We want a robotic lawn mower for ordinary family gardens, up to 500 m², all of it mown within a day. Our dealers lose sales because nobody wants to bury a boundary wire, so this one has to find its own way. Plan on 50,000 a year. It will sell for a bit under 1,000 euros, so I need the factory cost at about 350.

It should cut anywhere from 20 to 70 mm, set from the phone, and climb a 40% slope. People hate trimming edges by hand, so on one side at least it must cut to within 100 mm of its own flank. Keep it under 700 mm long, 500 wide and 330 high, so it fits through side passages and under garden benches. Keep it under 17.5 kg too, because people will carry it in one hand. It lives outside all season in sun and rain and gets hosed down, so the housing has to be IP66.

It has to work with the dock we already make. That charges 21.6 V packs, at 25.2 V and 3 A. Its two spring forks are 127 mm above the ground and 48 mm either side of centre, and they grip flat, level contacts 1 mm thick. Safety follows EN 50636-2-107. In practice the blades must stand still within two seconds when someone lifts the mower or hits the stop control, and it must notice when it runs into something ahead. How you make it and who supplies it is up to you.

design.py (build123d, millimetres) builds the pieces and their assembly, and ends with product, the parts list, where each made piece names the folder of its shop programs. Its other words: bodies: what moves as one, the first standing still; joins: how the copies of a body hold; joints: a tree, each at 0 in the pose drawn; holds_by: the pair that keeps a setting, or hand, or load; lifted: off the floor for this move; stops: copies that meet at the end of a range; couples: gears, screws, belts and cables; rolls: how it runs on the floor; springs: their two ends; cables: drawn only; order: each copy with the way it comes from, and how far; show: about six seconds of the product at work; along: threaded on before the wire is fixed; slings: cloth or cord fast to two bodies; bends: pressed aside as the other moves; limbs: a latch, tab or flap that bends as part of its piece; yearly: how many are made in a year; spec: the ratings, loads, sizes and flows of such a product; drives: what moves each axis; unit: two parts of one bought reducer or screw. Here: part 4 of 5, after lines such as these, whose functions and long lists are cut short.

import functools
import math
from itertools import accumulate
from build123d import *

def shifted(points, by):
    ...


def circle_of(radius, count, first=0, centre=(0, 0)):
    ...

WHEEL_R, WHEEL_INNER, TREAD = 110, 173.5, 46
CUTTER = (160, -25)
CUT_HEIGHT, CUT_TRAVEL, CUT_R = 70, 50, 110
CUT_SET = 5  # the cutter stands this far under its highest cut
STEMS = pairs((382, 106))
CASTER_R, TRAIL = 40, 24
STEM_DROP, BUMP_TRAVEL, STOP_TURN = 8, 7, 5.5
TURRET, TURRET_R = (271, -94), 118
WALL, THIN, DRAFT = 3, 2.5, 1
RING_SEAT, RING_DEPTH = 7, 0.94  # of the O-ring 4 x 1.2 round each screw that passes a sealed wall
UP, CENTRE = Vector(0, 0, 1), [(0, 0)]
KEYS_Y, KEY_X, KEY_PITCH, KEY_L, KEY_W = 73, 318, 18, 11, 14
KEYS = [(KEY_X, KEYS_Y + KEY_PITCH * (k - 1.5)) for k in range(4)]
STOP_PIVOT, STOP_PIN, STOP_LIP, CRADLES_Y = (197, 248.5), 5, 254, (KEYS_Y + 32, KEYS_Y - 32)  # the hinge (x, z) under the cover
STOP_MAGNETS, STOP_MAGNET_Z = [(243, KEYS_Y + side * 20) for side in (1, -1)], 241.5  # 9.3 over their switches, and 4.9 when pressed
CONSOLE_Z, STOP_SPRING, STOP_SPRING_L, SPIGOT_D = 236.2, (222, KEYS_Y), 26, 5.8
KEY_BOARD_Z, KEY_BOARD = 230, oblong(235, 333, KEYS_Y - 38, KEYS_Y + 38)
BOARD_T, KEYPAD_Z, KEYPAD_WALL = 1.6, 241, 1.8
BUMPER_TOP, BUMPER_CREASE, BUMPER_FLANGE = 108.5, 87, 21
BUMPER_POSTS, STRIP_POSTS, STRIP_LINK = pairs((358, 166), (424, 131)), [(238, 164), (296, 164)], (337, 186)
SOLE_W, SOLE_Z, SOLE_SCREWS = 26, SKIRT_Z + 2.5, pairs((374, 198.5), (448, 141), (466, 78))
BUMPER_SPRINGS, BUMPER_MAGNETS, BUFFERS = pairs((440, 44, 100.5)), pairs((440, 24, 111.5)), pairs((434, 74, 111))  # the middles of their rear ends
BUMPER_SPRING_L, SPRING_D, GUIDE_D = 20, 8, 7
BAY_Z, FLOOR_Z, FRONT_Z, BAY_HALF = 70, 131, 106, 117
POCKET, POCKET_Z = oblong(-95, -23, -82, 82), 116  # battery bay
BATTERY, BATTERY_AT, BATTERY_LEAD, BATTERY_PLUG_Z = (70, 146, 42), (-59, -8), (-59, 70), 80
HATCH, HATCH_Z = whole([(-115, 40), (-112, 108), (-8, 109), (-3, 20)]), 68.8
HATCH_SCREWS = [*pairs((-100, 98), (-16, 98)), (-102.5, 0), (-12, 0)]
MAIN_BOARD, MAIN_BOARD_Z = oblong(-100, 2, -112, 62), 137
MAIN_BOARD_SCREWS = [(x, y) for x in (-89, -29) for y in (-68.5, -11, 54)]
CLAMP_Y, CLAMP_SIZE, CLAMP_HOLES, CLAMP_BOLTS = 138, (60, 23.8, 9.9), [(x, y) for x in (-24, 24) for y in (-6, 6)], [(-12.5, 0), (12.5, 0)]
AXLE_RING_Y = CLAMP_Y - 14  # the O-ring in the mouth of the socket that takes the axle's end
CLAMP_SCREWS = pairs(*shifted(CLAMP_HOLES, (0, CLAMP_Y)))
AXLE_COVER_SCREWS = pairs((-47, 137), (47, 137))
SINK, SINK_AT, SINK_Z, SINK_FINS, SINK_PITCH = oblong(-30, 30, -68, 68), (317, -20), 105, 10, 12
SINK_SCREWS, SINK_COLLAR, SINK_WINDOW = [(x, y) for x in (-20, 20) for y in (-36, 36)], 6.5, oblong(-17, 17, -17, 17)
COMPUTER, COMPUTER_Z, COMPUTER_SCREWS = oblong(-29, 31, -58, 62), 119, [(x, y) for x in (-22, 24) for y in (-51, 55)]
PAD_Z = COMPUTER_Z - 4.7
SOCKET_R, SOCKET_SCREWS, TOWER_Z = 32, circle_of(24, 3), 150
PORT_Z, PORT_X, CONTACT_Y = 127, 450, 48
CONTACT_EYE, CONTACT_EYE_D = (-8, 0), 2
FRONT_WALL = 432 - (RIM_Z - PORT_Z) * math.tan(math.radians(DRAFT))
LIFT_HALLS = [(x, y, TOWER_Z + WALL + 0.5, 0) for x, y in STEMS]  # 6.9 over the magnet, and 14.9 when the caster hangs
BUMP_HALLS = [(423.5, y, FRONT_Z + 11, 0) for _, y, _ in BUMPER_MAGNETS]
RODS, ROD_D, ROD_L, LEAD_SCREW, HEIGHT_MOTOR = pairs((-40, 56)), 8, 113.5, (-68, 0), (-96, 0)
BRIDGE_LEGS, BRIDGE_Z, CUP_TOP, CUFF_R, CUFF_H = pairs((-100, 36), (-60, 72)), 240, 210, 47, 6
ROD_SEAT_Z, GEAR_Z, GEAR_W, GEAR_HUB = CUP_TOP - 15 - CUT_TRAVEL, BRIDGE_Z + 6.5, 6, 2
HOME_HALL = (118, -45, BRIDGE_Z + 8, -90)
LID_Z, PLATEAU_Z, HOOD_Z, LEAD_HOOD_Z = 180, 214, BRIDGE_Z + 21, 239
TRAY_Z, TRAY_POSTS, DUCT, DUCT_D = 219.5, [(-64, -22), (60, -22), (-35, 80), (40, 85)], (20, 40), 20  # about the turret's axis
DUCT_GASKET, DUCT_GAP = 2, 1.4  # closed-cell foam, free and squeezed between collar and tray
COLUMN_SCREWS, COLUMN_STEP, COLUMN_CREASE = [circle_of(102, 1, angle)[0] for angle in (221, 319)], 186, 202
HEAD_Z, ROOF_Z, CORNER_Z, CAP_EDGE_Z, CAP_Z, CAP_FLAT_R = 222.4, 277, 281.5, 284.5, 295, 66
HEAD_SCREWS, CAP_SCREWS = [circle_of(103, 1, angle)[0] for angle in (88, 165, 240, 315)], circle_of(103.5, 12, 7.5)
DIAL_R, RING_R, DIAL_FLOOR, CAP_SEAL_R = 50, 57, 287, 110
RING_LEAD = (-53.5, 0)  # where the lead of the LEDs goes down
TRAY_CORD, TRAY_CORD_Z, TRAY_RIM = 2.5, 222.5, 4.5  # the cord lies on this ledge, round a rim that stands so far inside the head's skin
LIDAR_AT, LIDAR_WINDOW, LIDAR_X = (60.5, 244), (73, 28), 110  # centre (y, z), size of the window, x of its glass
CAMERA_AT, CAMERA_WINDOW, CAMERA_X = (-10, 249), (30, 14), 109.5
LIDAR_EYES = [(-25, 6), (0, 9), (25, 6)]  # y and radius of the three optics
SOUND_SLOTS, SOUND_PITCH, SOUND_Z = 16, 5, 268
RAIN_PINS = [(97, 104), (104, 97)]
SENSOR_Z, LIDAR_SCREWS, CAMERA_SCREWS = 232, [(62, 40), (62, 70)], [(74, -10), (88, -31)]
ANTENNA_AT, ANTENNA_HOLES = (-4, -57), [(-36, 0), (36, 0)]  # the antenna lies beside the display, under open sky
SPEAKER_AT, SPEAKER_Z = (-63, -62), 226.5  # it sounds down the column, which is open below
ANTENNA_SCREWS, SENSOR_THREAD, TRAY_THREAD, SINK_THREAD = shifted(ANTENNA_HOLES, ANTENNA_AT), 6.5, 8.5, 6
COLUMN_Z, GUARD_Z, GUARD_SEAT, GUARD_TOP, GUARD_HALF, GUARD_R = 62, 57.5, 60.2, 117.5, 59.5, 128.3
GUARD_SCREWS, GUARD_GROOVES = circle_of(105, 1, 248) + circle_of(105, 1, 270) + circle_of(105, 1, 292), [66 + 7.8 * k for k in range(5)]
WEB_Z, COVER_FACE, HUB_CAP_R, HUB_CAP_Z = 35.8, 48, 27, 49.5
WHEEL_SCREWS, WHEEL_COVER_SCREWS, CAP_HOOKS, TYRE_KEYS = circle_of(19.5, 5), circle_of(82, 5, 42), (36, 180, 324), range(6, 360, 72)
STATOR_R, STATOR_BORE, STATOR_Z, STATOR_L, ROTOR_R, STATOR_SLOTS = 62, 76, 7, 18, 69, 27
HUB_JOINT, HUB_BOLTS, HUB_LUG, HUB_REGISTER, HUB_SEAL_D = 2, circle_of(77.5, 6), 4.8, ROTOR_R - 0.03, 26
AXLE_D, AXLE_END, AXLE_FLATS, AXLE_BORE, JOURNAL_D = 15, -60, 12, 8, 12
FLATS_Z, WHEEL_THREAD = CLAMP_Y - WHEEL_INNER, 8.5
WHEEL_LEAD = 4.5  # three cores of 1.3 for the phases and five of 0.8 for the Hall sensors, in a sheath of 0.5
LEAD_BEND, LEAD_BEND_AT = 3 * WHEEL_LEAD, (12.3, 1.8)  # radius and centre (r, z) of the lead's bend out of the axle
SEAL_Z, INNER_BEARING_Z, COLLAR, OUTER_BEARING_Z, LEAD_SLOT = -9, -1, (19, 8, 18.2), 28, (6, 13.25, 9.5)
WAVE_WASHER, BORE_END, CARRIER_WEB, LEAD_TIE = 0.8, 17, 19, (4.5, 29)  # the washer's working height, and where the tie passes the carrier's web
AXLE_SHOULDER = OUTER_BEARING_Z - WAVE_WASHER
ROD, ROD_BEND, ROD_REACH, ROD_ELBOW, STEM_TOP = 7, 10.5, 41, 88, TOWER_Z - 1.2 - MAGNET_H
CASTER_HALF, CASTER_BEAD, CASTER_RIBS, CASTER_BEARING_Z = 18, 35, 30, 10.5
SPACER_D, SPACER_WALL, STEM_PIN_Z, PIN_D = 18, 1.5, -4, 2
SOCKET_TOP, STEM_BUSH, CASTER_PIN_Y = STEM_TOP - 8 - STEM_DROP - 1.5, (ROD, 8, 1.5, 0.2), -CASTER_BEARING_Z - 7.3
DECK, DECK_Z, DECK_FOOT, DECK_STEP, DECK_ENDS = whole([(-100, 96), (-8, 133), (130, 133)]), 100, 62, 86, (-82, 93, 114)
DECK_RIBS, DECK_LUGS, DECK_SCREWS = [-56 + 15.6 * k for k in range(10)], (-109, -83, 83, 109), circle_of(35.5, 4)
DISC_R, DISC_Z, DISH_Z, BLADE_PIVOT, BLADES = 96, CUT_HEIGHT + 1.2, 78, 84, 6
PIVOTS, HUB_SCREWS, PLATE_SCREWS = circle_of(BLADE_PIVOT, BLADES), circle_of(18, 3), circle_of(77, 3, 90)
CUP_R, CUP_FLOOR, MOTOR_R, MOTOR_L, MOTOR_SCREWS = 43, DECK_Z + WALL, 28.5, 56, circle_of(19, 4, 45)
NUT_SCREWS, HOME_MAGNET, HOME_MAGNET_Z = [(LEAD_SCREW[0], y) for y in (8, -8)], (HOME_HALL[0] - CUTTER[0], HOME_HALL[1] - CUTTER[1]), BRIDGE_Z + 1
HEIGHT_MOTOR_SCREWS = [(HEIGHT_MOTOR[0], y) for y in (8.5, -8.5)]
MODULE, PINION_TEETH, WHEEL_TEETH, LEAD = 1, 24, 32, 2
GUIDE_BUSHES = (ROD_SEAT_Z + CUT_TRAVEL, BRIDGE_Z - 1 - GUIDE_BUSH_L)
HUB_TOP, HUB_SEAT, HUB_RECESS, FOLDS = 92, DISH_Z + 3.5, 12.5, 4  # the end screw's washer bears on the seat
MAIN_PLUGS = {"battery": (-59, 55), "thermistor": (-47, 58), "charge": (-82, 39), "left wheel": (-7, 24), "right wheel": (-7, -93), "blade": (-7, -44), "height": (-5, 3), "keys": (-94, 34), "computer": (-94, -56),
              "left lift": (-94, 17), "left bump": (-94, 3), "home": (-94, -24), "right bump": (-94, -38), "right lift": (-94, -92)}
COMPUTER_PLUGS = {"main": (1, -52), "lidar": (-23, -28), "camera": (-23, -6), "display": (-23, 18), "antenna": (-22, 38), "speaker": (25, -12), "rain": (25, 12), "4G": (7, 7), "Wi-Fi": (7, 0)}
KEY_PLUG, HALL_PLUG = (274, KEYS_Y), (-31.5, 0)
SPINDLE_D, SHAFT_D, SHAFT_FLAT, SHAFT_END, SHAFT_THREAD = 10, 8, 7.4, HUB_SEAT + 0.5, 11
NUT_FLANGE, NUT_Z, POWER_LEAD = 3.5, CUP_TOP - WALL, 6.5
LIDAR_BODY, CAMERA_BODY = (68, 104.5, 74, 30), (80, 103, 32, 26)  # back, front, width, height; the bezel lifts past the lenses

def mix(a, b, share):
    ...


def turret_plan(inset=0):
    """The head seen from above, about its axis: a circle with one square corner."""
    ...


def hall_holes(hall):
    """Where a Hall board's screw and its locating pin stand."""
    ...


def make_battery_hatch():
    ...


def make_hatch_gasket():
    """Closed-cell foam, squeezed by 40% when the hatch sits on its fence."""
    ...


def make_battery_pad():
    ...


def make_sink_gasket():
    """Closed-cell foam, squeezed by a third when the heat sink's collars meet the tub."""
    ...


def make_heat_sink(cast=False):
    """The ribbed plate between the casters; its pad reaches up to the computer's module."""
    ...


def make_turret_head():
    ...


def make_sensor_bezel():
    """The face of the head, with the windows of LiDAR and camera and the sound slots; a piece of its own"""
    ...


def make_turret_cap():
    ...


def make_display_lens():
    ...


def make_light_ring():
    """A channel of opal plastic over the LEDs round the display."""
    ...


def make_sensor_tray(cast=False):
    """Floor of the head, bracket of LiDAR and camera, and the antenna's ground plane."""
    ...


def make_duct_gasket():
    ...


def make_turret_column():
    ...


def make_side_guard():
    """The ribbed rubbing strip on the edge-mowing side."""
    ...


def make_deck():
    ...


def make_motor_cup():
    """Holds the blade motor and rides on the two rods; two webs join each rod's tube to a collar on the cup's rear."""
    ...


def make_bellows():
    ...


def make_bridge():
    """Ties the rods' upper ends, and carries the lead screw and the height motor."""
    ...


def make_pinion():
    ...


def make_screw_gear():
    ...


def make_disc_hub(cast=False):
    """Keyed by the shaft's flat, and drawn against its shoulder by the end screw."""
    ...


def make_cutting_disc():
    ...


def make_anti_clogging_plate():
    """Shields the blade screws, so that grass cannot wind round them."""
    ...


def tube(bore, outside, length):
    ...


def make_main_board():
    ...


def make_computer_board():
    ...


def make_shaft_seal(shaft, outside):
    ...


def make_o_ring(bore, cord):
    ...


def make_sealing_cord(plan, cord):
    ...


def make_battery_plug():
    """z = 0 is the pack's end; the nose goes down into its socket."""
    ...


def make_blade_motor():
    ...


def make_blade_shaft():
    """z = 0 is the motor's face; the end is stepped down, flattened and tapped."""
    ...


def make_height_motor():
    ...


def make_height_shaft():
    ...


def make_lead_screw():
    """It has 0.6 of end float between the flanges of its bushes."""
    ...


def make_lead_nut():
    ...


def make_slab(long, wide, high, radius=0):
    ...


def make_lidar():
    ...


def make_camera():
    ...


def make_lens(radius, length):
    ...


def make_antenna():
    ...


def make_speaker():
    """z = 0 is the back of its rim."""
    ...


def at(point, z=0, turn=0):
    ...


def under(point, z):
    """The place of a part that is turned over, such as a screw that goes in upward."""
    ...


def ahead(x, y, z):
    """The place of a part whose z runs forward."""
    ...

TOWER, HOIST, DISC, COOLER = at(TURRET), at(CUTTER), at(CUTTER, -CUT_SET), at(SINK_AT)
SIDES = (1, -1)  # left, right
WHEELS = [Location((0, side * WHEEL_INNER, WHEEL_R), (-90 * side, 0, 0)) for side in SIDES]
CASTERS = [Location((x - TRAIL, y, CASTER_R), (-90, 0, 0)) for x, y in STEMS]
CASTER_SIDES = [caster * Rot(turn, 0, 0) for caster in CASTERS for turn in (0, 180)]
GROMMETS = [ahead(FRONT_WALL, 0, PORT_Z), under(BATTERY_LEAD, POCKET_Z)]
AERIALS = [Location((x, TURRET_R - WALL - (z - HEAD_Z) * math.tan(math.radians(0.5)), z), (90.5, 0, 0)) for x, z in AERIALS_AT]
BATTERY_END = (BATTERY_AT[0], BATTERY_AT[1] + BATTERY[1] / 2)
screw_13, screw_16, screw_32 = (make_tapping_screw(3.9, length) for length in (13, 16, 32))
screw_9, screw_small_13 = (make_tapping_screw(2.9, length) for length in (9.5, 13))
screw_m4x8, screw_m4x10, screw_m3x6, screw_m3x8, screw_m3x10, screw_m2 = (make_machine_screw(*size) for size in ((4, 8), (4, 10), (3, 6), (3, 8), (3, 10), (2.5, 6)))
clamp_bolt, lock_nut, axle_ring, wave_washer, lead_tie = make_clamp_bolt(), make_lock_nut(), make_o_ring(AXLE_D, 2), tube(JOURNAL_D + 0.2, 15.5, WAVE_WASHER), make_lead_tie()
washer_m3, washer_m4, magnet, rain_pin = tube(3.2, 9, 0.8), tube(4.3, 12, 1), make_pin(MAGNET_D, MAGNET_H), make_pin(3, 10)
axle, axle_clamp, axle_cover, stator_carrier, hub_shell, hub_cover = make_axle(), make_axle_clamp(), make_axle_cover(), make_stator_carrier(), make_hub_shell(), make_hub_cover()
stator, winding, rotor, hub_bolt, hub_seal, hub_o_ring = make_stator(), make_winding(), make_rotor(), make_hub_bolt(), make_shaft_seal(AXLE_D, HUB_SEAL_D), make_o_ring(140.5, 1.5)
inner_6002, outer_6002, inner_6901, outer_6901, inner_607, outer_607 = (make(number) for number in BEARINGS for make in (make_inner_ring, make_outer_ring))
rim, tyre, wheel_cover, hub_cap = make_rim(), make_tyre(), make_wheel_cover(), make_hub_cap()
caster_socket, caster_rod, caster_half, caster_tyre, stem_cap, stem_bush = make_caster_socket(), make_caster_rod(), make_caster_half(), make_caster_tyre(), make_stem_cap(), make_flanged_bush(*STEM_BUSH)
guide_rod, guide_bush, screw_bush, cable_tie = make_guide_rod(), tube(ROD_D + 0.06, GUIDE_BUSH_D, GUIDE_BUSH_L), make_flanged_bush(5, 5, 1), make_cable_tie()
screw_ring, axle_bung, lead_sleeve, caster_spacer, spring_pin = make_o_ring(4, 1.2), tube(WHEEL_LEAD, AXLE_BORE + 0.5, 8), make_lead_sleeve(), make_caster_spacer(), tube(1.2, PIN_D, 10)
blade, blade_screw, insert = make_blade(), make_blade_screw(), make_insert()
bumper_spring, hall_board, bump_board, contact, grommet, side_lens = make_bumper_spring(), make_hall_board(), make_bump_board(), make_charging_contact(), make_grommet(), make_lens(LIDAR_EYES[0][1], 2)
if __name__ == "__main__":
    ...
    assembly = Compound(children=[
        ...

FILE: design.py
        Location((*BATTERY_END, BATTERY_PLUG_Z), (-90, 0, 0)) * make_battery_plug(),  # Battery plug-1
        at(BATTERY_AT, BAY_Z + BATTERY[2]) * make_battery_pad(),  # Battery pad-1
        Location() * make_battery_hatch(),  # Battery hatch-1
        Pos(0, 0, mix(HATCH_Z, BAY_Z, 0.5) - 1) * make_hatch_gasket(),  # Hatch gasket-1
        *[under(p, HATCH_Z - WALL) * screw_16 for p in HATCH_SCREWS],  # Hatch screw
        Pos(0, 0, MAIN_BOARD_Z) * make_main_board(),  # Main board-1
        *[at(p, MAIN_BOARD_Z + BOARD_T) * screw_9 for p in MAIN_BOARD_SCREWS],  # Main board screw
        COOLER * make_heat_sink(),  # Heat sink-1
        COOLER * Pos(0, 0, SINK_Z) * make_sink_gasket(),  # Sink gasket-1
        *[COOLER * at(p, FRONT_Z + WALL) * screw_m3x8 for p in SINK_SCREWS],  # Sink screw
        COOLER * Pos(0, 0, PAD_Z) * make_slab(26, 26, 2, 1),  # Thermal pad-1
        COOLER * Pos(0, 0, COMPUTER_Z - 3) * make_slab(30, 30, 3),  # Computing module-1
        COOLER * Pos(0, 0, COMPUTER_Z) * make_computer_board(),  # Computer board-1
        *[COOLER * at(p, COMPUTER_Z + BOARD_T) * screw_9 for p in COMPUTER_SCREWS],  # Computer screw
        *[at(hall, *hall[2:]) * hall_board for hall in (*LIFT_HALLS, HOME_HALL)],  # Hall board
        *[at(hall, *hall[2:]) * bump_board for hall in BUMP_HALLS],  # Bump board
        *[at(hall_holes(hall)[0], hall[2] + BOARD_T) * screw_9 for hall in (*LIFT_HALLS, *BUMP_HALLS, HOME_HALL)],  # Hall screw
        TOWER * make_sensor_tray(),  # Sensor tray-1
        *[TOWER * under(p, TRAY_Z - WALL) * screw_m4x10 for p in TRAY_POSTS],  # Tray screw
        TOWER * at(DUCT, TRAY_Z - DUCT_GAP) * make_duct_gasket(),  # Duct gasket-1
        TOWER * Pos(0, 0, TRAY_CORD_Z + TRAY_CORD / 2) * make_sealing_cord(turret_plan((WALL + TRAY_RIM) / 2), TRAY_CORD),  # Tray seal-1
        TOWER * make_lidar(),  # LiDAR-1
        TOWER * ahead(LIDAR_BODY[1], *LIDAR_AT) * make_lens(LIDAR_EYES[1][1], 2),  # LiDAR lens-1
        *[TOWER * ahead(LIDAR_BODY[1], LIDAR_AT[0] + y, LIDAR_AT[1]) * side_lens for y, _ in LIDAR_EYES[::2]],  # LiDAR side lens
        TOWER * make_camera(),  # Camera-1
        TOWER * ahead(CAMERA_BODY[1], *CAMERA_AT) * make_lens(5, 3),  # Camera lens-1
        *[TOWER * at(p, SENSOR_Z + 4.5) * screw_m3x10 for p in LIDAR_SCREWS + CAMERA_SCREWS],  # Sensor screw
        TOWER * at(ANTENNA_AT, SENSOR_Z) * make_antenna(),  # Antenna-1
        *[TOWER * at(p, SENSOR_Z + BOARD_T) * screw_m3x6 for p in ANTENNA_SCREWS],  # Antenna screw
        TOWER * under(SPEAKER_AT, SPEAKER_Z + 1.1) * make_speaker(),  # Speaker-1
        TOWER * make_turret_head(),  # Turret head-1
        *[TOWER * under(p, TRAY_Z) * screw_16 for p in HEAD_SCREWS],  # Head screw
        *[TOWER * at(p, HEAD_Z - RING_DEPTH / 2) * screw_ring for p in HEAD_SCREWS],  # Head O-ring
        *[TOWER * at(p, CORNER_Z - 10) * rain_pin for p in RAIN_PINS],  # Rain pin
        TOWER * AERIALS[0] * make_slab(70, 18, 0.3, 1),  # Mobile antenna-1
        TOWER * AERIALS[1] * make_slab(40, 10, 0.3, 1),  # Wi-Fi antenna-1
        TOWER * make_sensor_bezel(),  # Sensor bezel-1
        TOWER * ahead(LIDAR_X - 1, *LIDAR_AT) * make_slab(*LIDAR_WINDOW, 1, 3),  # LiDAR window-1
        TOWER * ahead(CAMERA_X - 1, *CAMERA_AT) * make_slab(*CAMERA_WINDOW, 1, 3),  # Camera window-1
        TOWER * Location((111, 44, SOUND_Z), (0, -45, 0)) * make_slab(7.5, 126, 0.3),  # Sound membrane-1
        TOWER * make_turret_cap(),  # Turret cap-1
        TOWER * Pos(0, 0, ROOF_Z + 1) * make_o_ring(2 * CAP_SEAL_R - 2, 2),  # Cap seal-1
        *[TOWER * under(p, ROOF_Z - WALL) * screw_9 for p in CAP_SCREWS],  # Cap screw
        TOWER * Pos(0, 0, DIAL_FLOOR) * make_slab(43, 60, 3.5),  # Display-1
        TOWER * Pos(0, 0, DIAL_FLOOR) * make_display_lens(),  # Display lens-1
        TOWER * Pos(0, 0, DIAL_FLOOR) * tube(2 * DIAL_R + 3, 2 * RING_R - 3, 2),  # LED ring-1
        TOWER * Pos(0, 0, DIAL_FLOOR) * make_light_ring(),  # Light ring-1
        TOWER * make_turret_column(),  # Turret column-1
        *[TOWER * at(p, COLUMN_STEP + WALL) * screw_16 for p in COLUMN_SCREWS],  # Column screw
        TOWER * make_side_guard(),  # Side guard-1
        *[TOWER * under(p, GUARD_SEAT) * screw_13 for p in GUARD_SCREWS],  # Guard screw
        *[HOIST * at(p, FLOOR_Z + WALL + 1) * guide_rod for p in RODS],  # Guide rod
        HOIST * make_bridge(),  # Bridge-1
        *[HOIST * at(p, FLOOR_Z + 2 * WALL + 14) * screw_16 for p in BRIDGE_LEGS],  # Bridge screw
        HOIST * at(HEIGHT_MOTOR, BRIDGE_Z) * make_height_motor(),  # Height motor-1
        HOIST * at(HEIGHT_MOTOR, BRIDGE_Z) * make_height_shaft(),  # Height motor shaft-1
        *[HOIST * at(p, BRIDGE_Z + WALL) * screw_m2 for p in HEIGHT_MOTOR_SCREWS],  # Height motor screw
        HOIST * at(HEIGHT_MOTOR, GEAR_Z) * make_pinion(),  # Pinion-1
        HOIST * at(LEAD_SCREW, GEAR_Z, 180 / WHEEL_TEETH) * make_screw_gear(),  # Screw gear-1
        HOIST * at(LEAD_SCREW, 0, 180 / WHEEL_TEETH) * make_lead_screw(),  # Lead screw-1
        *[HOIST * place * screw_bush for place in (at(LEAD_SCREW, FLOOR_Z + WALL + 7), under(LEAD_SCREW, BRIDGE_Z))],  # Screw bush
        DISC * at(LEAD_SCREW, NUT_Z) * make_lead_nut(),  # Lead nut-1
        *[DISC * under(p, NUT_Z - NUT_FLANGE) * screw_small_13 for p in NUT_SCREWS],  # Nut screw
        DISC * make_motor_cup(),  # Motor cup-1
        *[DISC * at(p, z) * guide_bush for z in GUIDE_BUSHES for p in RODS],  # Guide bush
        DISC * at(HOME_MAGNET, HOME_MAGNET_Z) * magnet,  # Home magnet-1
        HOIST * make_bellows(),  # Bellows-1
        *[place * cable_tie for place in (HOIST * Pos(0, 0, FLOOR_Z + WALL + 0.2), DISC * Pos(0, 0, NUT_Z - CUFF_H - 0.2))],  # Cable tie
        DISC * Pos(0, 0, CUP_FLOOR) * make_blade_motor(),  # Blade motor-1
        DISC * Pos(0, 0, CUP_FLOOR) * make_blade_shaft(),  # Blade motor shaft-1
        *[DISC * under(p, DECK_Z) * screw_m4x8 for p in MOTOR_SCREWS],  # Blade motor screw
        *[DISC * at(p, CUP_FLOOR - RING_DEPTH / 2) * screw_ring for p in MOTOR_SCREWS],  # Motor O-ring
        DISC * Pos(0, 0, DECK_Z - 7.5) * make_shaft_seal(SPINDLE_D, 22),  # Spindle seal-1
        DISC * make_deck(),  # Deck-1
        *[DISC * under(p, DECK_Z - WALL) * screw_16 for p in DECK_SCREWS],  # Deck screw
        DISC * make_disc_hub(),  # Disc hub-1
        DISC * under((0, 0), HUB_SEAT) * washer_m4,  # End washer-1
        DISC * under((0, 0), HUB_SEAT - 1) * screw_m4x10,  # End screw-1
        DISC * make_cutting_disc(),  # Cutting disc-1
        *[DISC * under(p, DISH_Z) * screw_m4x8 for p in HUB_SCREWS],  # Disc screw
        *[DISC * under(p, DISC_Z) * insert for p in PIVOTS],  # Blade insert
        *[DISC * at(p, DISC_Z - 1.5, 360 * k / BLADES) * blade for k, p in enumerate(PIVOTS)],  # Blade
        *[DISC * at(p, DISC_Z) * blade_screw for p in PIVOTS],  # Blade screw
        DISC * make_anti_clogging_plate(),  # Anti-clogging plate-1
        *[DISC * under(p, DISC_Z - THIN) * screw_m4x8 for p in PLATE_SCREWS],  # Plate screw
        *[DISC * under(p, DISC_Z) * insert for p in PLATE_SCREWS],  # Plate insert
        *[wheel * axle for wheel in WHEELS],  # Axle
        *[wheel * Pos(0, 0, AXLE_END) * axle_bung for wheel in WHEELS],  # Axle bung
        *[wheel * Pos(0, *LEAD_BEND_AT) * lead_sleeve for wheel in WHEELS],  # Lead sleeve
        *[wheel * Pos(0, LEAD_TIE[1], 0) * lead_tie for wheel in WHEELS],  # Lead tie
        *[wheel * Pos(0, 0, AXLE_RING_Y - WHEEL_INNER) * axle_ring for wheel in WHEELS],  # Axle O-ring
        *[wheel * Pos(0, 0, AXLE_SHOULDER) * wave_washer for wheel in WHEELS],  # Wave washer
        *[place * axle_clamp for side in SIDES for place in (under((0, side * CLAMP_Y), WHEEL_R + 10), at((0, side * CLAMP_Y), WHEEL_R - 10))],  # Axle clamp
        *[under(p, WHEEL_R - 10) * screw_32 for p in CLAMP_SCREWS],  # Clamp screw
        *[at((x, side * CLAMP_Y), WHEEL_R + 10) * clamp_bolt for side in SIDES for x, _ in CLAMP_BOLTS],  # Clamp bolt
        *[under((x, side * CLAMP_Y), WHEEL_R - 10) * lock_nut for side in SIDES for x, _ in CLAMP_BOLTS],  # Clamp nut
        *[Rot(0, 0, turn) * axle_cover for turn in (0, 180)],  # Axle cover
        *[under(p, FLOOR_Z - WALL) * screw_16 for p in AXLE_COVER_SCREWS],  # Axle cover screw
        *[wheel * stator_carrier for wheel in WHEELS],  # Stator carrier
        *[wheel * Pos(0, 0, STATOR_Z) * stator for wheel in WHEELS],  # Stator
        *[wheel * place * winding for wheel in WHEELS for place in (under((0, 0), STATOR_Z), Pos(0, 0, STATOR_Z + STATOR_L))],  # Winding
        *[wheel * Pos(0, 0, STATOR_Z - 1) * rotor for wheel in WHEELS],  # Rotor
        *[wheel * Pos(0, 0, INNER_BEARING_Z) * inner_6002 for wheel in WHEELS],  # Inboard bearing inner ring
        *[wheel * Pos(0, 0, INNER_BEARING_Z) * outer_6002 for wheel in WHEELS],  # Inboard bearing outer ring
        *[wheel * Pos(0, 0, OUTER_BEARING_Z) * inner_6901 for wheel in WHEELS],  # Outboard bearing inner ring
        *[wheel * Pos(0, 0, OUTER_BEARING_Z) * outer_6901 for wheel in WHEELS],  # Outboard bearing outer ring
        *[wheel * hub_shell for wheel in WHEELS],  # Hub shell
        *[wheel * hub_cover for wheel in WHEELS],  # Hub cover
        *[wheel * Pos(0, 0, SEAL_Z) * hub_seal for wheel in WHEELS],  # Hub seal
        *[wheel * Pos(0, 0, HUB_JOINT - 0.4) * hub_o_ring for wheel in WHEELS],  # Hub O-ring
        *[wheel * under(p, HUB_JOINT - 3) * hub_bolt for wheel in WHEELS for p in HUB_BOLTS],  # Hub bolt
        *[wheel * rim for wheel in WHEELS],  # Rim
        *[wheel * tyre for wheel in WHEELS],  # Tyre
        *[wheel * wheel_cover for wheel in WHEELS],  # Wheel cover
        *[wheel * under(p, WEB_Z - 4.5) * screw_9 for wheel in WHEELS for p in WHEEL_COVER_SCREWS],  # Wheel cover screw
        *[wheel * at(p, WEB_Z + WALL) * screw_m4x10 for wheel in WHEELS for p in WHEEL_SCREWS],  # Wheel screw
        *[wheel * hub_cap for wheel in WHEELS],  # Hub cap
        *[at(p) * caster_socket for p in STEMS],  # Caster socket

        *[at(stem) * under(p, FRONT_Z - WALL) * screw_16 for stem in STEMS for p in SOCKET_SCREWS],  # Socket screw
        *[place * stem_bush for p in STEMS for place in (under(p, FRONT_Z - WALL), at(p, SOCKET_TOP))],  # Stem bush
        *[at(p) * caster_rod for p in STEMS],  # Caster rod
        *[at(p, STEM_TOP) * magnet for p in STEMS],  # Stem magnet
        *[at(p, STEM_TOP) * stem_cap for p in STEMS],  # Stem cap
        *[ahead(x - 5, y, STEM_TOP + STEM_PIN_Z) * spring_pin for x, y in STEMS],  # Stem pin
        *[place * caster_half for place in CASTER_SIDES],  # Caster half
        *[place * Pos(0, 0, CASTER_BEARING_Z) * inner_607 for place in CASTER_SIDES],  # Caster bearing inner ring
        *[place * Pos(0, 0, CASTER_BEARING_Z) * outer_607 for place in CASTER_SIDES],  # Caster bearing outer ring
        *[caster * Pos(0, 0, -CASTER_BEARING_Z) * caster_spacer for caster in CASTERS],  # Caster spacer
        *[at((x - TRAIL, y + CASTER_PIN_Y), CASTER_R - 5) * spring_pin for x, y in STEMS],  # Caster pin
        *[caster * caster_tyre for caster in CASTERS],  # Caster tyre
        *[caster * Pos(0, 0, CASTER_BEARING_Z + 6) * washer_m3 for caster in CASTERS],  # Caster washer
        *[caster * Pos(0, 0, CASTER_BEARING_Z + 6.8) * screw_m3x6 for caster in CASTERS],  # Caster screw
    ])


GREY, DARK, BLACK, ORANGE = "#4a525c plastic", "#37393c plastic", "#202123 plastic", "#ff5a14 plastic"
FORWARD, BACK, LEFT, RIGHT, ABOVE, BELOW = [1, 0, 0], [-1, 0, 0], [0, 1, 0], [0, -1, 0], [0, 0, 1], [0, 0, -1]
HANDS = ("left", "right")


def made(material, finish, *names, **words):
    return {name: {"folder": name.lower().replace(" ", "_").replace("-", "_"), "material": material, "finish": finish, **words} for name in names}


def bought(what, *names, **words):
    return {name: {"bought": what, **words} for name in names}


def sealed_bearing(number, place, grams):
    return {f"{place} bearing {side} ring": {"bought": f"ball bearing {number}-2RS", "material": "bearing steel 100Cr6", "finish": "steel", "grams": round(part * grams, 1)} for side, part in (("inner", 0.3), ("outer", 0.7))}


def threads(d, pitch, places, z0, z1, male=False):
    return [{"male": male, "d": d, "pitch": pitch, "from": [*p, z0], "to": [*p, z1]} for p in places]


def each(name, count):
    return [f"{name}-{k + 1}" for k in range(count if isinstance(count, int) else len(count))]


def share(k, *names, **counts):
    """The copies that belong to the left (k = 0) or the right (k = 1) of a pair; counts: how many each side has, where more than one."""
    return [f"{name}-{k + 1}" for name in names] + [f"{name.replace('_', ' ')}-{k * count + n + 1}" for name, count in counts.items() for n in range(count)]


def put(copies, way=None, travel=30, **words):
    return {"put": [copies] if isinstance(copies, str) else copies, **({"from": way, "travel": travel} if way else {}), **words}


def group(name, *steps):
    return {"group": name, "steps": list(steps)}


def hinge(name, on, place, axis):
    return {"name": name, "type": "hinge", "on": on, "moves": name, "at": list(place), "axis": axis}


def slide(name, place, axis, low, high):
    return {"name": name, "type": "slide", "on": "frame", "moves": name, "at": list(place), "axis": axis, "range": [low, high]}


def on_cutter(point, z):
    return [*shifted([point], CUTTER)[0], z]


def lead(d, *points, finish="black rubber"):
    """A cable through points (x, y, z) of the frame, or (x, y, z, body); at each it heads from the point before to the one after."""
    spots = [Vector(*p[:3]) for p in points]
    legs = [(b - a).normalized() for a, b in zip(spots, spots[1:])]
    ways = [(a + b).normalized() for a, b in zip(legs[:1] + legs, legs + legs[-1:])]
    return {"d": d, "finish": finish, "through": [[(*p, "frame")[3], [round(v, 1) for v in p[:3]], [round(v, 2) for v in way]] for p, way in zip(points, ways)]}


def main_plug(name, rise=24):
    """The last two points of a cable that comes down into a plug of the main board."""
    return [(*MAIN_PLUGS[name], MAIN_BOARD_Z + BOARD_T + z) for z in (rise / 2, 0)]


def computer_plug(name):
    return [(*shifted([COMPUTER_PLUGS[name]], SINK_AT)[0], COMPUTER_Z + BOARD_T + z) for z in (14, 0)]


def hall_plug(hall):
    """The first two points of a Hall board's cable, which leaves it sideways."""
    return [tuple((at(hall, *hall[2:]) * Pos(HALL_PLUG[0] - out, 0, BOARD_T + rise)).position) for out, rise in ((0, 1.2), (9, 2.5))]


def in_wheel(k, *points):
    return [tuple((WHEELS[k] * Pos(0, r, z)).position) for r, z in points]


def wheel_cores(k):
    """The bared cores lie side by side: from the winding over the carrier's rim to the end of the sheath."""
    return lead(1.3, *in_wheel(k, (43.5, 6.2), (38, 5.9), (34.4, 6.5), (33.2, 9.5), (33.3, 13), (31.5, CARRIER_WEB - WHEEL_LEAD / 2)))


def wheel_lead(k):
    """From its tie through the sleeve in the axle's slot, and along the bore into the tub. It is drawn in by its bare end; its plugs pass the axle's socket."""
    bend, tied = [circle_of(LEAD_BEND, 1, turn, LEAD_BEND_AT)[0] for turn in range(90, 181, 30)], CARRIER_WEB - WHEEL_LEAD / 2
    return in_wheel(k, (31.5, tied), (25, tied), (18, tied - 1), *bend, (-1.2, -4), (0, AXLE_END + 14), (0, AXLE_END), (0, AXLE_END - 8))


def turret_lead(d, name, lane, *points):
    """From a part in the turret down the duct, and round a loop to the computer board; the loop lets the lid rise by 150 while the plugs are mated."""
    (x, y), wide = shifted([circle_of(5.5, 7)[lane]], shifted([DUCT], TURRET)[0])[0], 3.5 * (lane - 3)
    loop = [(272, -66 - wide, 186), (243 - wide, -45, 180), (236 - wide, 5, 177), (262, 46 + wide, 174), (305, 44 + wide, 172)]
    plug = computer_plug(name)
    return lead(d, *[(u + TURRET[0], v + TURRET[1], z) for u, v, z in points], (x, y, TRAY_Z + 9), (x, y, PLATEAU_Z - 10), *loop, (*mix(loop[-1][:2], plug[0][:2], 0.8), 156), *plug)


def wheel_order(k):
    out, inward = (LEFT, RIGHT) if k == 0 else (RIGHT, LEFT)
    side, (upper, lower) = HANDS[k], share(k, Axle_clamp=2)
    return [
        group(f"{side} stator", put(share(k, "Stator", Winding=2)), put(share(k, "Stator carrier"), out)),
        group(f"{side} rotor", put(share(k, "Hub shell")), put(share(k, "Rotor"), inward), put(share(k, "Outboard bearing inner ring", "Outboard bearing outer ring"), inward, 40)),
        group(f"{side} hub cover", put(share(k, "Hub cover")), put(share(k, "Inboard bearing inner ring", "Inboard bearing outer ring"), out), put(share(k, "Hub seal"), inward), put(share(k, "Hub O-ring"), out)),
        group(f"{side} motor", put(share(k, "Axle")), put(f"@{side} stator", out, 40), put(share(k, "Lead sleeve"), in_place="threaded"), put(share(k, "Lead tie"), in_place="tied"), put(share(k, "Wave washer"), out),
              put(f"@{side} rotor", out, 45), put(f"@{side} hub cover", inward, 75), put(share(k, Hub_bolt=len(HUB_BOLTS)), inward), put(share(k, "Axle bung"), inward), put(share(k, "Axle O-ring"), inward),
              put(upper, ABOVE), put(lower, BELOW), put(share(k, Clamp_bolt=len(CLAMP_BOLTS)), ABOVE, 35), put(share(k, Clamp_nut=len(CLAMP_BOLTS)), BELOW)),
        # The tyre is injection-moulded over the rim
        group(f"{side} tread", put(share(k, "Rim")), put(share(k, "Tyre"), in_place="poured"), put(share(k, "Wheel cover"), out), put(share(k, Wheel_cover_screw=len(WHEEL_COVER_SCREWS)), inward, 45))]


def caster_order(k):
    side, halves = HANDS[k], (2 * k, 2 * k + 1)
    bushes = share(k, Stem_bush=2)
    return [
        group(f"{side} stem", put(share(k, "Caster socket")), put(bushes[0], BELOW), put(bushes[1], ABOVE), put(share(k, "Caster rod"), BELOW, 55), put(share(k, "Stem magnet"), ABOVE), put(share(k, "Stem cap"), ABOVE),
              put(share(k, "Stem pin"), FORWARD), put(share(k, "Caster pin"), BELOW)),
        *[group(f"caster half {n + 1}", put(share(n, "Caster half")), put(share(n, "Caster bearing inner ring", "Caster bearing outer ring"), way)) for n, way in zip(halves, (RIGHT, LEFT))],
        group(f"{side} caster wheel", put(share(k, "Caster tyre")), put(f"@caster half {halves[0] + 1}", LEFT), put(share(k, "Caster spacer"), RIGHT), put(f"@caster half {halves[1] + 1}", RIGHT))]


product = {
    "name": "Robotic lawn mower",
    "yearly": 50000,
    "pieces": {
        **made("ASA", GREY, "Top shell", "Nose cover", "Rear cover", "Side guard"),
        **made("ASA", DARK, "Top cover", "Handle grip", "Wheel cover", "Hub cap"),
        **made("ASA", ORANGE, "Bumper", "Bumper sole", "Side strip", "Turret column", "Turret head", "Sensor bezel"),
        **made("ASA", "#e5342c plastic", "Stop button"),
        **made("ASA", BLACK, "Charging port"),
        **made("PC", "#b9bbbe paint", "Turret cap"),
        **made("PC", "#2c2f33 plastic", "Display lens"),
        **made("PC", "#d5e6d8 plastic", "Light ring"),
        **made("PP-GF30", BLACK, "Chassis tub", "Chassis lid", "Battery hatch", "Nose panel", "Axle cover", "Left brace", "Right brace", "Guard brace", "Deck", "Caster half"),
        **made("PA6-GF30", BLACK, "Motor cup", "Bridge", "Cutting disc", "Anti-clogging plate", "Caster socket", "Pinion"),
        **made("PA6-GF30", "#0c0c0d plastic", "Rim"),
        **made("acetal (POM)", "white plastic", "Screw gear", "Stem cap"),
        **made("TPU", "#ff5a14 rubber", "Tyre"),
        **made("TPE", "black rubber", "Caster tyre"),
        **made("rubber EPDM", "black rubber", "Bellows"),
        **made("silicone", "#55585c rubber", "Keypad"),
        **made("foam", "black foam", "Battery pad", "Hatch gasket", "Sink gasket", "Duct gasket"),
        **made("aluminium A380", "aluminium", "Stator carrier", "Disc hub"),
        **made("aluminium A380", "black paint", "Heat sink", "Sensor tray", "Hub cover"),
        **made("aluminium A380", "black paint", "Hub shell", threads=threads(4, 0.7, WHEEL_SCREWS, WEB_Z, WEB_Z - WHEEL_THREAD) + threads(3, 0.5, HUB_BOLTS, HUB_JOINT, HUB_JOINT + 9)),
        **made("aluminium 6061-T6", "aluminium", "Caster spacer"),
        **made("steel C45", "zinc steel", "Axle"),
        **made("sintered steel", "steel", "Axle clamp"),
        **made("stainless steel 304", "stainless steel", "Caster rod", "Guide rod", "Bumper spring", "Stop spring"),
        **made("stainless steel 420", "stainless steel", "Blade"),
        **made("bolt steel 23MnB4", "zinc steel", "Blade screw", threads=threads(4, 0.7, [(0, 0)], 1, 6, male=True)),
        **made("phosphor bronze", "nickel", "Charging contact"),
        **made("FR4", "green", "Main board", "Computer board", "Key board", "Hall board", "Bump board"),
        **bought("TAPPING 3.9x13", "Shell screw", "Grip screw", "Nose screw", "Cover screw", "Guard screw", finish="blackened steel"),
        **bought("TAPPING 3.9x16", "Lid screw", "Lid top screw", "Rear screw", "Bumper screw", "Panel screw", "Port screw", "Hatch screw", "Head screw", "Column screw", "Bridge screw",
                 "Deck screw", "Axle cover screw", "Socket screw", "Brace screw", finish="blackened steel"),
        **bought("TAPPING 3.9x32", "Clamp screw"),
        **bought("TAPPING 2.9x9.5", "Hall screw", "Key board screw", "Main board screw", "Computer screw", "Strip screw", "Cap screw", "Wheel cover screw", "Sole screw", finish="blackened steel"),
        **bought("TAPPING 2.9x13", "Nut screw"),
        # The blade screws and all machine screws have a thread-locking patch
        **bought("ISO7045 M4x8", "Blade motor screw", "Disc screw", "Plate screw", finish="blackened steel"),
        **bought("ISO7045 M4x10", "Wheel screw", "Tray screw", "End screw"),
        **bought("ISO7045 M3x10", "Sensor screw"),
        **bought("ISO7045 M3x8", "Sink screw"),
        **bought("ISO7045 M3x6", "Caster screw", "Antenna screw"),
        **bought("ISO7045 M2.5x6", "Height motor screw"),
        **bought("ISO10642 M3x10", "Hub bolt"),
        **bought("ISO4762 M5x30", "Clamp bolt"),
        **bought("ISO7040 M5", "Clamp nut"),
        **bought("ISO2338 3x10", "Rain pin", finish="stainless steel"),
        **bought("INSERT M4x6", "Blade insert", "Plate insert"),
        **bought("MAGNET 6x3", "Stop magnet", "Home magnet", "Stem magnet"),  # one pole is marked, so that each goes in the right way up
        **bought("MAGNET 10x5", "Bumper magnet"),
        **sealed_bearing(6002, "Inboard", 30),
        **sealed_bearing(6901, "Outboard", 11),
        **sealed_bearing(607, "Caster", 7.5),
        **bought("ORING 140.5x1.5", "Hub O-ring"),
        **bought("ORING 15x2", "Axle O-ring"),
        **bought("ORING 4x1.2", "Post O-ring", "Head O-ring", "Motor O-ring"),
        **bought("slotted spring pin ISO8752 2 x 10, heavy duty", "Caster pin", "Stem pin", material="stainless steel", finish="stainless steel", grams=0.16),
        **bought("large washer ISO7093 M3, 9 x 0.8", "Caster washer", material="stainless steel", finish="stainless steel", grams=0.35),
        **bought("large washer ISO7093 M4, 12 x 1", "Bumper washer", "End washer", material="stainless steel", finish="stainless steel", grams=0.8),
        **bought("wave spring washer 12.2 x 15.5 x 0.2, 1.6 high when free, 25 N", "Wave washer", material="spring steel", finish="steel", grams=0.1, flexible=True),
        **bought("self-adhesive rubber buffer 12 x 10, 50 Shore A", "Bumper buffer", material="rubber EPDM", finish="black rubber", grams=1.3),
        **bought("cable tie 2.5 x 100, heat-stabilised nylon", "Lead tie", material="pa66", finish=BLACK, grams=0.2),
        **bought("silicone sealing cord 3 mm, joined to a ring", "Lid seal", material="silicone", finish="white rubber", grams=13),
        **bought("closed-cell silicone sponge cord 2.5 mm, 0.25 N/mm at 25%, joined to a ring", "Tray seal", material="silicone", finish="white rubber", grams=1.9),
        **bought("closed-cell silicone sponge cord 2 mm, 0.2 N/mm at 25%, joined to a ring", "Cap seal", material="silicone", finish="white rubber", grams=1.2),
        **bought("rotary shaft seal 15 x 26 x 7, type A, nbr", "Hub seal", material="rubber", finish="black rubber", grams=5.5),
        **bought("rotary shaft seal 10 x 22 x 7, type A, nbr", "Spindle seal", material="rubber", finish="black rubber", grams=4.5),
        **bought("push-in sealing grommet IP67, 16 mm hole, 3 mm panel, cable 4 to 7 mm", "Grommet", material="rubber EPDM", finish="black rubber", grams=2),
        **bought("silicone sleeve 4.5 x 8.5 x 8", "Axle bung", material="silicone", finish="white rubber", grams=0.5),
        **bought("silicone sleeve 4.5 x 5.5 x 21", "Lead sleeve", material="silicone", finish="white rubber", grams=0.2),
        **bought("keyed battery plug, two 15 A contacts and two for the thermistor", "Battery plug", material="pa66 and brass", finish="yellow plastic", grams=4),
        **bought("snap-in pressure vent with PTFE membrane, IP67, 12 mm hole", "Vent", material="pa66", finish=BLACK, grams=1),
        **bought("low-profile boot clamp 6 x 370, nylon", "Cable tie", material="pa66", finish=BLACK, grams=2.5),
        **bought("flanged plain bush 7 x 10 x 8, flange 13, plastic, dry-running, 0.2 play before pressing", "Stem bush", material="filled pa6 with solid lubricant", finish=DARK, grams=0.5),
        **bought("flanged plain bush 5 x 7 x 5, flange 11, plastic", "Screw bush", material="filled pa6 with solid lubricant", finish=DARK, grams=0.2),
        **bought("sintered bronze bush 8 x 11 x 8, oil-filled", "Guide bush", material="sintered bronze", finish="bronze", grams=2.4),
        **bought("lead screw Tr8 x 2 with machined ends and flanged brass nut", "Lead screw", material="stainless steel", finish="stainless steel", grams=37),
        **bought("lead screw Tr8 x 2 with machined ends and flanged brass nut", "Lead nut", material="brass", finish="brass", grams=13),
        **bought("frameless outer-rotor motor 138 x 18, 24 V, 4.5 N m, 2 A, with Hall sensors", "Stator", material="electrical steel", finish="steel", grams=720),
        **bought("frameless outer-rotor motor 138 x 18, 24 V, 4.5 N m, 2 A, with Hall sensors", "Winding", material="copper", finish="copper", grams=165),
        **bought("frameless outer-rotor motor 138 x 18, 24 V, 4.5 N m, 2 A, with Hall sensors", "Rotor", material="steel and NdFeB", finish="steel", grams=400),
        **bought("brushless motor 57 mm, 24 V, 3000 rpm, 0.25 N m, 100 W peak, with Hall sensors and winding thermistor", "Blade motor", material="aluminium and steel", finish="aluminium", grams=730, threads=threads(4, 0.7, MOTOR_SCREWS, 0, 7)),
        **bought("brushless motor 57 mm, 24 V, 3000 rpm, 0.25 N m, 100 W peak, with Hall sensors and winding thermistor", "Blade motor shaft", material="steel", finish="steel", grams=22,
                 threads=threads(4, 0.7, CENTRE, SHAFT_END - CUP_FLOOR, SHAFT_END - CUP_FLOOR + SHAFT_THREAD)),
        **bought("planetary gear motor 22 mm, 12 V, 90 rpm, 0.25 N m, with encoder", "Height motor", material="steel and zinc", finish="steel", grams=88,
                 threads=threads(2.5, 0.45, circle_of(HEIGHT_MOTOR_SCREWS[0][1], 4), 0, -4)),
        **bought("planetary gear motor 22 mm, 12 V, 90 rpm, 0.25 N m, with encoder", "Height motor shaft", material="steel C45", finish="steel", grams=2),
        **bought("lithium-ion battery pack 6S2P 21.6 V 5.1 Ah, with protection board and thermistor", "Battery", material="cells in a plastic case", finish=BLACK, grams=750),
        **bought("solid-state LiDAR module, 12 V 5 W", "LiDAR", material="aluminium", finish="black paint", grams=150),
        **bought("solid-state LiDAR module, 12 V 5 W", "LiDAR lens", "LiDAR side lens", material="glass", finish="#16324f paint", grams=1),
        **bought("colour camera module, 140 degrees, 3.3 V 1 W", "Camera", material="aluminium", finish="black paint", grams=25),
        **bought("colour camera module, 140 degrees, 3.3 V 1 W", "Camera lens", material="glass", finish="#16324f paint", grams=2),
        **bought("cover glass 73 x 28 x 1, coated", "LiDAR window", material="glass", finish="clear", grams=5),
        **bought("cover glass 30 x 14 x 1, coated", "Camera window", material="glass", finish="clear", grams=1),
        **bought("acoustic vent membrane 126 x 7.5, self-adhesive, IP67", "Sound membrane", material="polyester", finish=BLACK, grams=0.2),
        **bought("dual-band RTK patch antenna on its board", "Antenna", material="ceramic", finish="#d9cfb8 paint", grams=95),
        **bought("waterproof voice speaker 28 mm, 8 ohm, 1 W", "Speaker", material="zinc steel", finish="zinc steel", grams=5.5),
        **bought("colour LCD module 2.4 inch, 3.3 V", "Display", material="glass", finish="black paint", grams=14),
        **bought("LED ring 111 mm, 24 RGB LEDs, 3.3 V 0.8 W", "LED ring", material="FR4", finish="white paint", grams=6),
        **bought("computing module 30 x 30 with 4G, eSIM, Wi-Fi and Bluetooth, 3.3 V 6 W", "Computing module", material="FR4 and tin plate", finish="zinc steel", grams=8),
        **bought("self-adhesive film antenna 70 x 18, 700 to 2700 MHz, with U.FL lead", "Mobile antenna", material="polyimide and copper", finish=BLACK, grams=1),
        **bought("self-adhesive film antenna 40 x 10, 2.4 GHz, with U.FL lead", "Wi-Fi antenna", material="polyimide and copper", finish=BLACK, grams=0.4),
        **bought("thermal pad 26 x 26 x 2, 3 W/mK", "Thermal pad", material="silicone", finish="#7f9bb3 rubber", grams=2.5),
    },
    "bodies": {
        "frame": ["Chassis tub-1"],
        **{f"{side} wheel": share(k, "Hub shell", "Hub cover", "Rotor", "Inboard bearing outer ring", "Outboard bearing outer ring", "Hub seal", "Hub O-ring", "Rim", "Tyre", "Wheel cover", "Hub cap",
                                  Hub_bolt=len(HUB_BOLTS), Wheel_cover_screw=len(WHEEL_COVER_SCREWS), Wheel_screw=len(WHEEL_SCREWS)) for k, side in enumerate(HANDS)},
        **{f"{side} stem": share(k, "Caster rod", "Stem magnet", "Stem cap", "Stem pin", "Caster pin", "Caster washer", "Caster screw", Caster_bearing_inner_ring=2) for k, side in enumerate(HANDS)},
        **{f"{side} caster": share(k, "Caster tyre", "Caster spacer", Caster_half=2, Caster_bearing_outer_ring=2) for k, side in enumerate(HANDS)},
        "height": ["Motor cup-1", "Deck-1", "Blade motor-1", "Spindle seal-1", "Lead nut-1", "Home magnet-1", "Cable tie-2", *each("Nut screw", 2), *each("Guide bush", 4),
                   *each("Blade motor screw", MOTOR_SCREWS), *each("Motor O-ring", MOTOR_SCREWS), *each("Deck screw", DECK_SCREWS)],
        "disc": ["Blade motor shaft-1", "Disc hub-1", "End washer-1", "End screw-1", "Cutting disc-1", "Anti-clogging plate-1", *each("Disc screw", HUB_SCREWS), *each("Plate screw", PLATE_SCREWS),
                 *each("Blade insert", BLADES), *each("Plate insert", PLATE_SCREWS), *each("Blade screw", BLADES)],
        **{f"blade {k + 1}": [name] for k, name in enumerate(each("Blade", BLADES))},
        "lead screw": ["Lead screw-1", "Screw gear-1"],
        "pinion": ["Height motor shaft-1", "Pinion-1"],
        "bumper": ["Bumper-1", "Bumper sole-1", "Side strip-1", "Strip screw-1", *each("Bumper magnet", BUMPER_MAGNETS), *each("Bumper buffer", BUFFERS), *each("Sole screw", SOLE_SCREWS)],
        "stop": ["Stop button-1", *each("Stop magnet", STOP_MAGNETS)],
    },
    "joins": [
        # The shaft seals and the spring pins are sold over size, and drawn as fitted
        *[[*share(k, a, b), how] for k in (0, 1) for a, b, how in (
            ("Stator carrier", "Axle", "press"), ("Stator", "Stator carrier", "glue"), ("Rotor", "Hub shell", "glue"), ("Inboard bearing outer ring", "Hub cover", "press"),
            ("Outboard bearing outer ring", "Hub shell", "press"), ("Hub seal", "Hub cover", "press"), ("Axle bung", "Axle", "press"), ("Tyre", "Rim", "overmould"), ("Hub cap", "Rim", "snap"),
            ("Stem pin", "Caster rod", "press"), ("Caster pin", "Caster rod", "press"), ("Lead tie", "Stator carrier", "tie"))],
        *[[*share(k, Caster_half=2), "weld"] for k in (0, 1)],  # by ultrasound
        *[[*share(n, "Caster bearing outer ring", "Caster half"), "press"] for n in range(4)],
        *[[*share(n, "Stem bush"), *share(n // 2, "Caster socket"), "press"] for n in range(4)],
        *[[name, "Motor cup-1", "press"] for name in (*each("Guide bush", 4), "Spindle seal-1")],
        *[[name, "Cutting disc-1", "press"] for name in each("Blade insert", BLADES) + each("Plate insert", PLATE_SCREWS)],  # knurled, and melted into their holes
        *[[name, "Bumper-1", "glue"] for name in each("Bumper magnet", BUMPER_MAGNETS) + each("Bumper buffer", BUFFERS)],
        *[[name, "Stop button-1", "glue"] for name in each("Stop magnet", STOP_MAGNETS)],
        *[[name, "Charging port-1", "glue"] for name in each("Charging contact", 2)],
        *[[name, "Turret head-1", "glue"] for name in (*each("Rain pin", RAIN_PINS), "Mobile antenna-1", "Wi-Fi antenna-1")],
        *[[name, "Chassis tub-1", "snap"] for name in each("Grommet", GROMMETS)],
        ["Pinion-1", "Height motor shaft-1", "press"], ["Screw gear-1", "Lead screw-1", "press"],  # push fits: the flats carry the torque, and the lid's rib keeps both gears on
        ["Battery plug-1", "Battery-1", "press"],  # its spring contacts grip, and the hatch's rib keeps it in
        ["Cable tie-1", "Bellows-1", "tie"],
        ["Home magnet-1", "Motor cup-1", "glue"], ["Vent-1", "Chassis lid-1", "snap"], ["Battery pad-1", "Battery-1", "glue"], ["Computing module-1", "Computer board-1", "solder"],
        ["Sensor bezel-1", "Turret head-1", "glue"], ["Speaker-1", "Sensor tray-1", "glue"], ["Display lens-1", "Light ring-1", "glue"],
        *[[name, "Sensor bezel-1", "glue"] for name in ("LiDAR window-1", "Camera window-1", "Sound membrane-1")],
        *[[name, "Turret cap-1", "glue"] for name in ("Display-1", "Display lens-1", "LED ring-1", "Light ring-1")],
    ],
    "joints": [
        *[hinge(f"{side} wheel", "frame", wheel.position, LEFT) for side, wheel in zip(HANDS, WHEELS)],
        slide("height", on_cutter(RODS[0], CUP_TOP), ABOVE, CUT_SET - CUT_TRAVEL, CUT_SET),
        hinge("disc", "height", (*CUTTER, DECK_Z), ABOVE),
        *[hinge(f"blade {k + 1}", "disc", on_cutter(p, CUT_HEIGHT - CUT_SET), ABOVE) for k, p in enumerate(PIVOTS)],
        hinge("lead screw", "frame", on_cutter(LEAD_SCREW, BRIDGE_Z), ABOVE),
        hinge("pinion", "frame", on_cutter(HEIGHT_MOTOR, BRIDGE_Z), ABOVE),
        *[{**slide(f"{side} stem", (*p, SOCKET_TOP), ABOVE, -STEM_DROP, 0), "type": "turn-slide", "lifted": True, "holds_by": "load"} for side, p in zip(HANDS, STEMS)],
        *[hinge(f"{side} caster", f"{side} stem", caster.position, LEFT) for side, caster in zip(HANDS, CASTERS)],
        slide("bumper", (BUMPER_POSTS[0][0], 0, BUMPER_TOP), BACK, 0, BUMP_TRAVEL),  # struck at a corner, it also slews on its posts
        {**hinge("stop", "frame", (STOP_PIVOT[0], KEYS_Y, STOP_PIVOT[1]), LEFT), "range": [0, STOP_TURN]},
    ],
    "stops": [
        {"joint": "height", "at": CUT_SET, "between": ["Motor cup-1", "Bridge-1"]}, {"joint": "height", "at": CUT_SET - CUT_TRAVEL, "between": ["Motor cup-1", "Chassis tub-1"]},
        {"joint": "stop", "at": 0, "between": ["Stop button-1", "Top cover-1"]}, {"joint": "stop", "at": STOP_TURN, "between": ["Stop button-1", "Chassis lid-1"]},
        *[{"joint": "bumper", "at": end, "between": ["Bumper-1", "Chassis tub-1"]} for end in (0, BUMP_TRAVEL)],
    ],
    "couples": [
        {"follows": "lead screw", "drive": "height", "ratio": -360 / LEAD, "between": ["Lead screw-1", "Lead nut-1"], "unit": True},
        {"follows": "pinion", "drive": "lead screw", "ratio": -WHEEL_TEETH / PINION_TEETH, "between": ["Pinion-1", "Screw gear-1"]},
    ],
    "drives": [
        *[{"joint": f"{side} wheel", "by": share(k, "Stator", "Rotor"), "rated": 4.5, "peak": 8, "speed": 360} for k, side in enumerate(HANDS)],
        {"joint": "disc", "by": ["Blade motor-1", "Blade motor shaft-1"], "rated": 0.25, "peak": 0.4, "speed": 14400},
        {"joint": "height", "by": ["Height motor-1", "Height motor shaft-1"], "rated": 100, "peak": 200, "speed": 2.2},
    ],
    "rolls": {"along": FORWARD, "wheels": [[f"{side} {joint}", *share(k, tyre)] for joint, tyre in (("wheel", "Tyre"), ("caster", "Caster tyre")) for k, side in enumerate(HANDS)]},
    # Each key goes straight down on its web
    "limbs": [{"name": f"key {k + 1}", "of": "Keypad-1", "box": [[x - 8, y - KEY_PITCH / 2 + 1, KEY_BOARD_Z + 6], [x + 7, y + KEY_PITCH / 2 - 1, 260]], "at": [x - 8, y, KEYPAD_Z - 0.5], "axis": LEFT, "range": [0, 5]}
              for k, (x, y) in enumerate(KEYS)],
    "slings": [["Bellows-1", "frame", "height"]],
    "bends": [[name, "Chassis tub-1"] for name in each("Bumper buffer", BUFFERS)],
    "springs": [
        *[{"copy": f"Bumper spring-{k + 1}", "from": ["frame", [x, y, z]], "to": ["bumper", [x + BUMPER_SPRING_L, y, z]]} for k, (x, y, z) in enumerate(BUMPER_SPRINGS)],
        {"copy": "Stop spring-1", "from": ["frame", [*STOP_SPRING, CONSOLE_Z]], "to": ["stop", [*STOP_SPRING, CONSOLE_Z + STOP_SPRING_L]]},
    ],
    # Rails: battery 21.6 V, 15 A through the main board's fuse; charge input 25.2 V, 3 A from the contacts; 12 V 3 A and 5 V 3 A from two step-down converters; 3.3 V 0.5 A.
    # The dock feeds the converters directly, and the battery through a switch and a shunt: the controller charges between 0 and 45 C, and ends the charge by its current.
    # The first key or the dock's voltage starts the converters, and the controller holds them on; they run on for four seconds after it lets go.
    # Wheel motors (3.5 A peak) and blade motor (6.5 A peak): three half bridges each on the main board, Hall sensors to its controller, which also limits the blade's current by its thermistor.
    # Height motor (12 V, 0.45 A) and its encoder: H bridge on the main board. Lift, bump and home sensors: 3.3 V, to the controller.
    # Stop button: two Hall switches on the key board. Either of them, or a break in their lead, clears a latch, which only the second key sets again.
    # The bridges are always awake, so a cleared latch or a controller in reset holds every phase low, which shorts and so brakes the motors.
    # Lift: both casters hanging for 0.16 s do so to the blade's. The controller times a single hanging caster, and tells a lift at the handle by tilt and unloaded wheels.
    # LiDAR (12 V), camera, display, LED ring, speaker, three antennas and rain pins: the computer board, which takes 12 V and a serial line from the main board and makes 3.3 V 3 A.
    "cables": [
        lead(POWER_LEAD, (*BATTERY_LEAD, BATTERY_PLUG_Z + 6), (*BATTERY_LEAD, POCKET_Z), (*BATTERY_LEAD, 146)),  # its cores follow
        *[lead(2.4, (-59 + side * 1.3, 70, 146), *[(-59 + side * 2.5, y, z) for y, z in ((70, 153), (67.8, 158.3), (62.5, 160.5), (57.2, 158.3), (55, 153), (55, MAIN_BOARD_Z + BOARD_T))], finish=colour)
          for side, colour in zip(SIDES, ("black rubber", "red rubber"))],
        lead(1.5, (-59, 72, 146), (-58, 72, 154), (-53, 66, 160), (-48, 59, 157), *main_plug("thermistor")),
        wheel_cores(0), wheel_cores(1),
        lead(WHEEL_LEAD, *wheel_lead(0), (1, 90, 116), (2, 76, 134), (0, 62, 160), (-4, 44, 173), (-7, 28, 166), *main_plug("left wheel")),
        lead(WHEEL_LEAD, *wheel_lead(1), (3, -90, 113), (10, -70, 124), (13, -57, 146), (8, -62, 168), (-2, -79, 175), (-6.5, -91, 164), *main_plug("right wheel")),
        lead(5, *[(x, y, z - CUT_SET, "height") for x, y, z in ((160, -20, CUP_FLOOR + MOTOR_L), (160, -20, 185), (162, -8, 218), (166, 20, 226))], (172, 52, 195), (150, 72, 158), (100, 76, 152), (46, 54, 165), (20, 0, 182),
             (4, -34, 178), (-5, -43, 166), *main_plug("blade")),
        lead(3, (64, -25, BRIDGE_Z - 62), (62, -25, 165), (48, -24, 156), (24, -10, 164), (0, 2, 164), *main_plug("height")),
        lead(3, *hall_plug(HOME_HALL), (112, 13, 254.5), (96, 30, 255), (70, 46, 250), (56, 52, 224), (44, 48, 200), (0, 20, 192), (-78, -20, 168), *main_plug("home")),
        lead(3, *hall_plug(LIFT_HALLS[0]), (300, 112, 150), (160, 114, 148), (40, 112, 152), (-40, 88, 172), (-82, 28, 168), *main_plug("left lift")),
        lead(3, *hall_plug(LIFT_HALLS[1]), (300, -130, 150), (160, -134, 148), (40, -130, 152), (-50, -122, 165), (-84, -100, 164), *main_plug("right lift")),
        lead(3, *hall_plug(BUMP_HALLS[0]), (368, 34, 130), (345, 66, 140), (300, 104, 148), (160, 110, 148), (40, 108, 152), (-38, 80, 176), (-80, 14, 170), *main_plug("left bump")),
        lead(3, *hall_plug(BUMP_HALLS[1]), (368, -34, 130), (352, -76, 140), (300, -124, 148), (160, -130, 148), (40, -126, 152), (-40, -80, 176), (-80, -46, 168), *main_plug("right bump")),
        *[lead(2.2, (PORT_X + CONTACT_EYE[0], side * CONTACT_Y, PORT_Z + 0.5), (441, side * 38, 132), (441, side * 22, 133), (442.5, side * 9, 130), (FRONT_WALL + 4, side * 1.2, PORT_Z), finish=colour)
          for side, colour in zip(SIDES, ("red rubber", "black rubber"))],  # the bared cores of the charging lead, which follows
        lead(POWER_LEAD, (FRONT_WALL + 4, 0, PORT_Z), (424, 0, PORT_Z), (416, 0, PORT_Z), (398, -4, 133), (365, -35, 150), (300, -116, 155), (160, -123, 156), (40, -117, 160), (-45, -70, 180), (-72, -5, 184), (-80, 28, 176),
             (-82, 38, 160), *main_plug("charge")),
        lead(3.5, (*KEY_PLUG, KEY_BOARD_Z), (*KEY_PLUG, KEY_BOARD_Z - 14), (290, 72, 196), (325, 82, 188), (332, 112, 184), (295, 124, 182), (230, 104, 184), (160, 93, 186), (60, 95, 185), (-40, 66, 186), (-84, 42, 170),
             *main_plug("keys")),
        lead(4.5, *computer_plug("main")[::-1], (305, -88, 158), (250, -112, 164), (160, -118, 166), (40, -110, 170), (-40, -62, 186), (-82, -58, 172), *main_plug("computer")),
        turret_lead(3.5, "lidar", 1, (LIDAR_BODY[0], 55, 250), (48, 52, 251), (29, 46, 244)),
        turret_lead(3, "camera", 0, (CAMERA_BODY[0], -8, 250), (60, 4, 252), (33, 32, 245)),
        turret_lead(2.5, "display", 3, (-21.5, 0, DIAL_FLOOR + 1.5), (-30, 0, DIAL_FLOOR + 2), (-35, 2, DIAL_FLOOR - 4), (-28, 12, 268), (5, 36, 250)),
        turret_lead(1.5, "display", 2, (*RING_LEAD, DIAL_FLOOR), (*RING_LEAD, DIAL_FLOOR - 7), (-34, 18, 266), (8, 42, 250)),
        turret_lead(2, "antenna", 5, (ANTENNA_AT[0], ANTENNA_AT[1] + 22.5, 237), (2, -10, 240), (17, 26, 238)),
        turret_lead(1.1, "4G", 5, tuple((AERIALS[0] * Pos(0, 0, 0.3)).position), (38, 100, 245), (22, 62, 246), (19, 40, 241)),
        turret_lead(1.1, "Wi-Fi", 5, tuple((AERIALS[1] * Pos(0, 0, 0.3)).position), (74, 104, 267), (40, 74, 258), (21, 42, 243)),
        turret_lead(1.5, "speaker", 4, (SPEAKER_AT[0], SPEAKER_AT[1] + 10, SPEAKER_Z + 3.2), (-55, -36, 237), (-32, 4, 237), (6, 35, 236)),
        *[turret_lead(1.2, "rain", 6, (x, y, CORNER_Z - 10), (x - 2, y - 2, 266), (x - 20, y - 14, 264), (48, 44, 260), (27, 36, 243)) for x, y in RAIN_PINS],
    ],
    "order": [
        *wheel_order(0), *wheel_order(1), *caster_order(0), *caster_order(1),
        # The lead screw is turned into its nut
        group("carrier", put("Motor cup-1"), put(each("Guide bush", 4)[:2], BELOW), put(each("Guide bush", 4)[2:], ABOVE), put("Home magnet-1", ABOVE),
              put(each("Motor O-ring", MOTOR_SCREWS), ABOVE, 145), put(["Blade motor-1", "Blade motor shaft-1"], ABOVE, 165), put(each("Blade motor screw", MOTOR_SCREWS), BELOW),
              put("Spindle seal-1", BELOW), put("Lead nut-1", BELOW), put(each("Nut screw", 2), BELOW),
              put("Bellows-1", BELOW, 135), put("Cable tie-2", in_place="tied"), put("Lead screw-1", ABOVE, 110), put("Screw bush-2", ABOVE), put("Disc hub-1", BELOW), put("End washer-1", BELOW), put("End screw-1", BELOW)),
        group("bridge", put("Bridge-1"), put(["Height motor-1", "Height motor shaft-1"], BELOW, 110), put(each("Height motor screw", 2), ABOVE), put("Pinion-1", ABOVE),
              put("Hall board-3", ABOVE), put("Hall screw-5", ABOVE)),
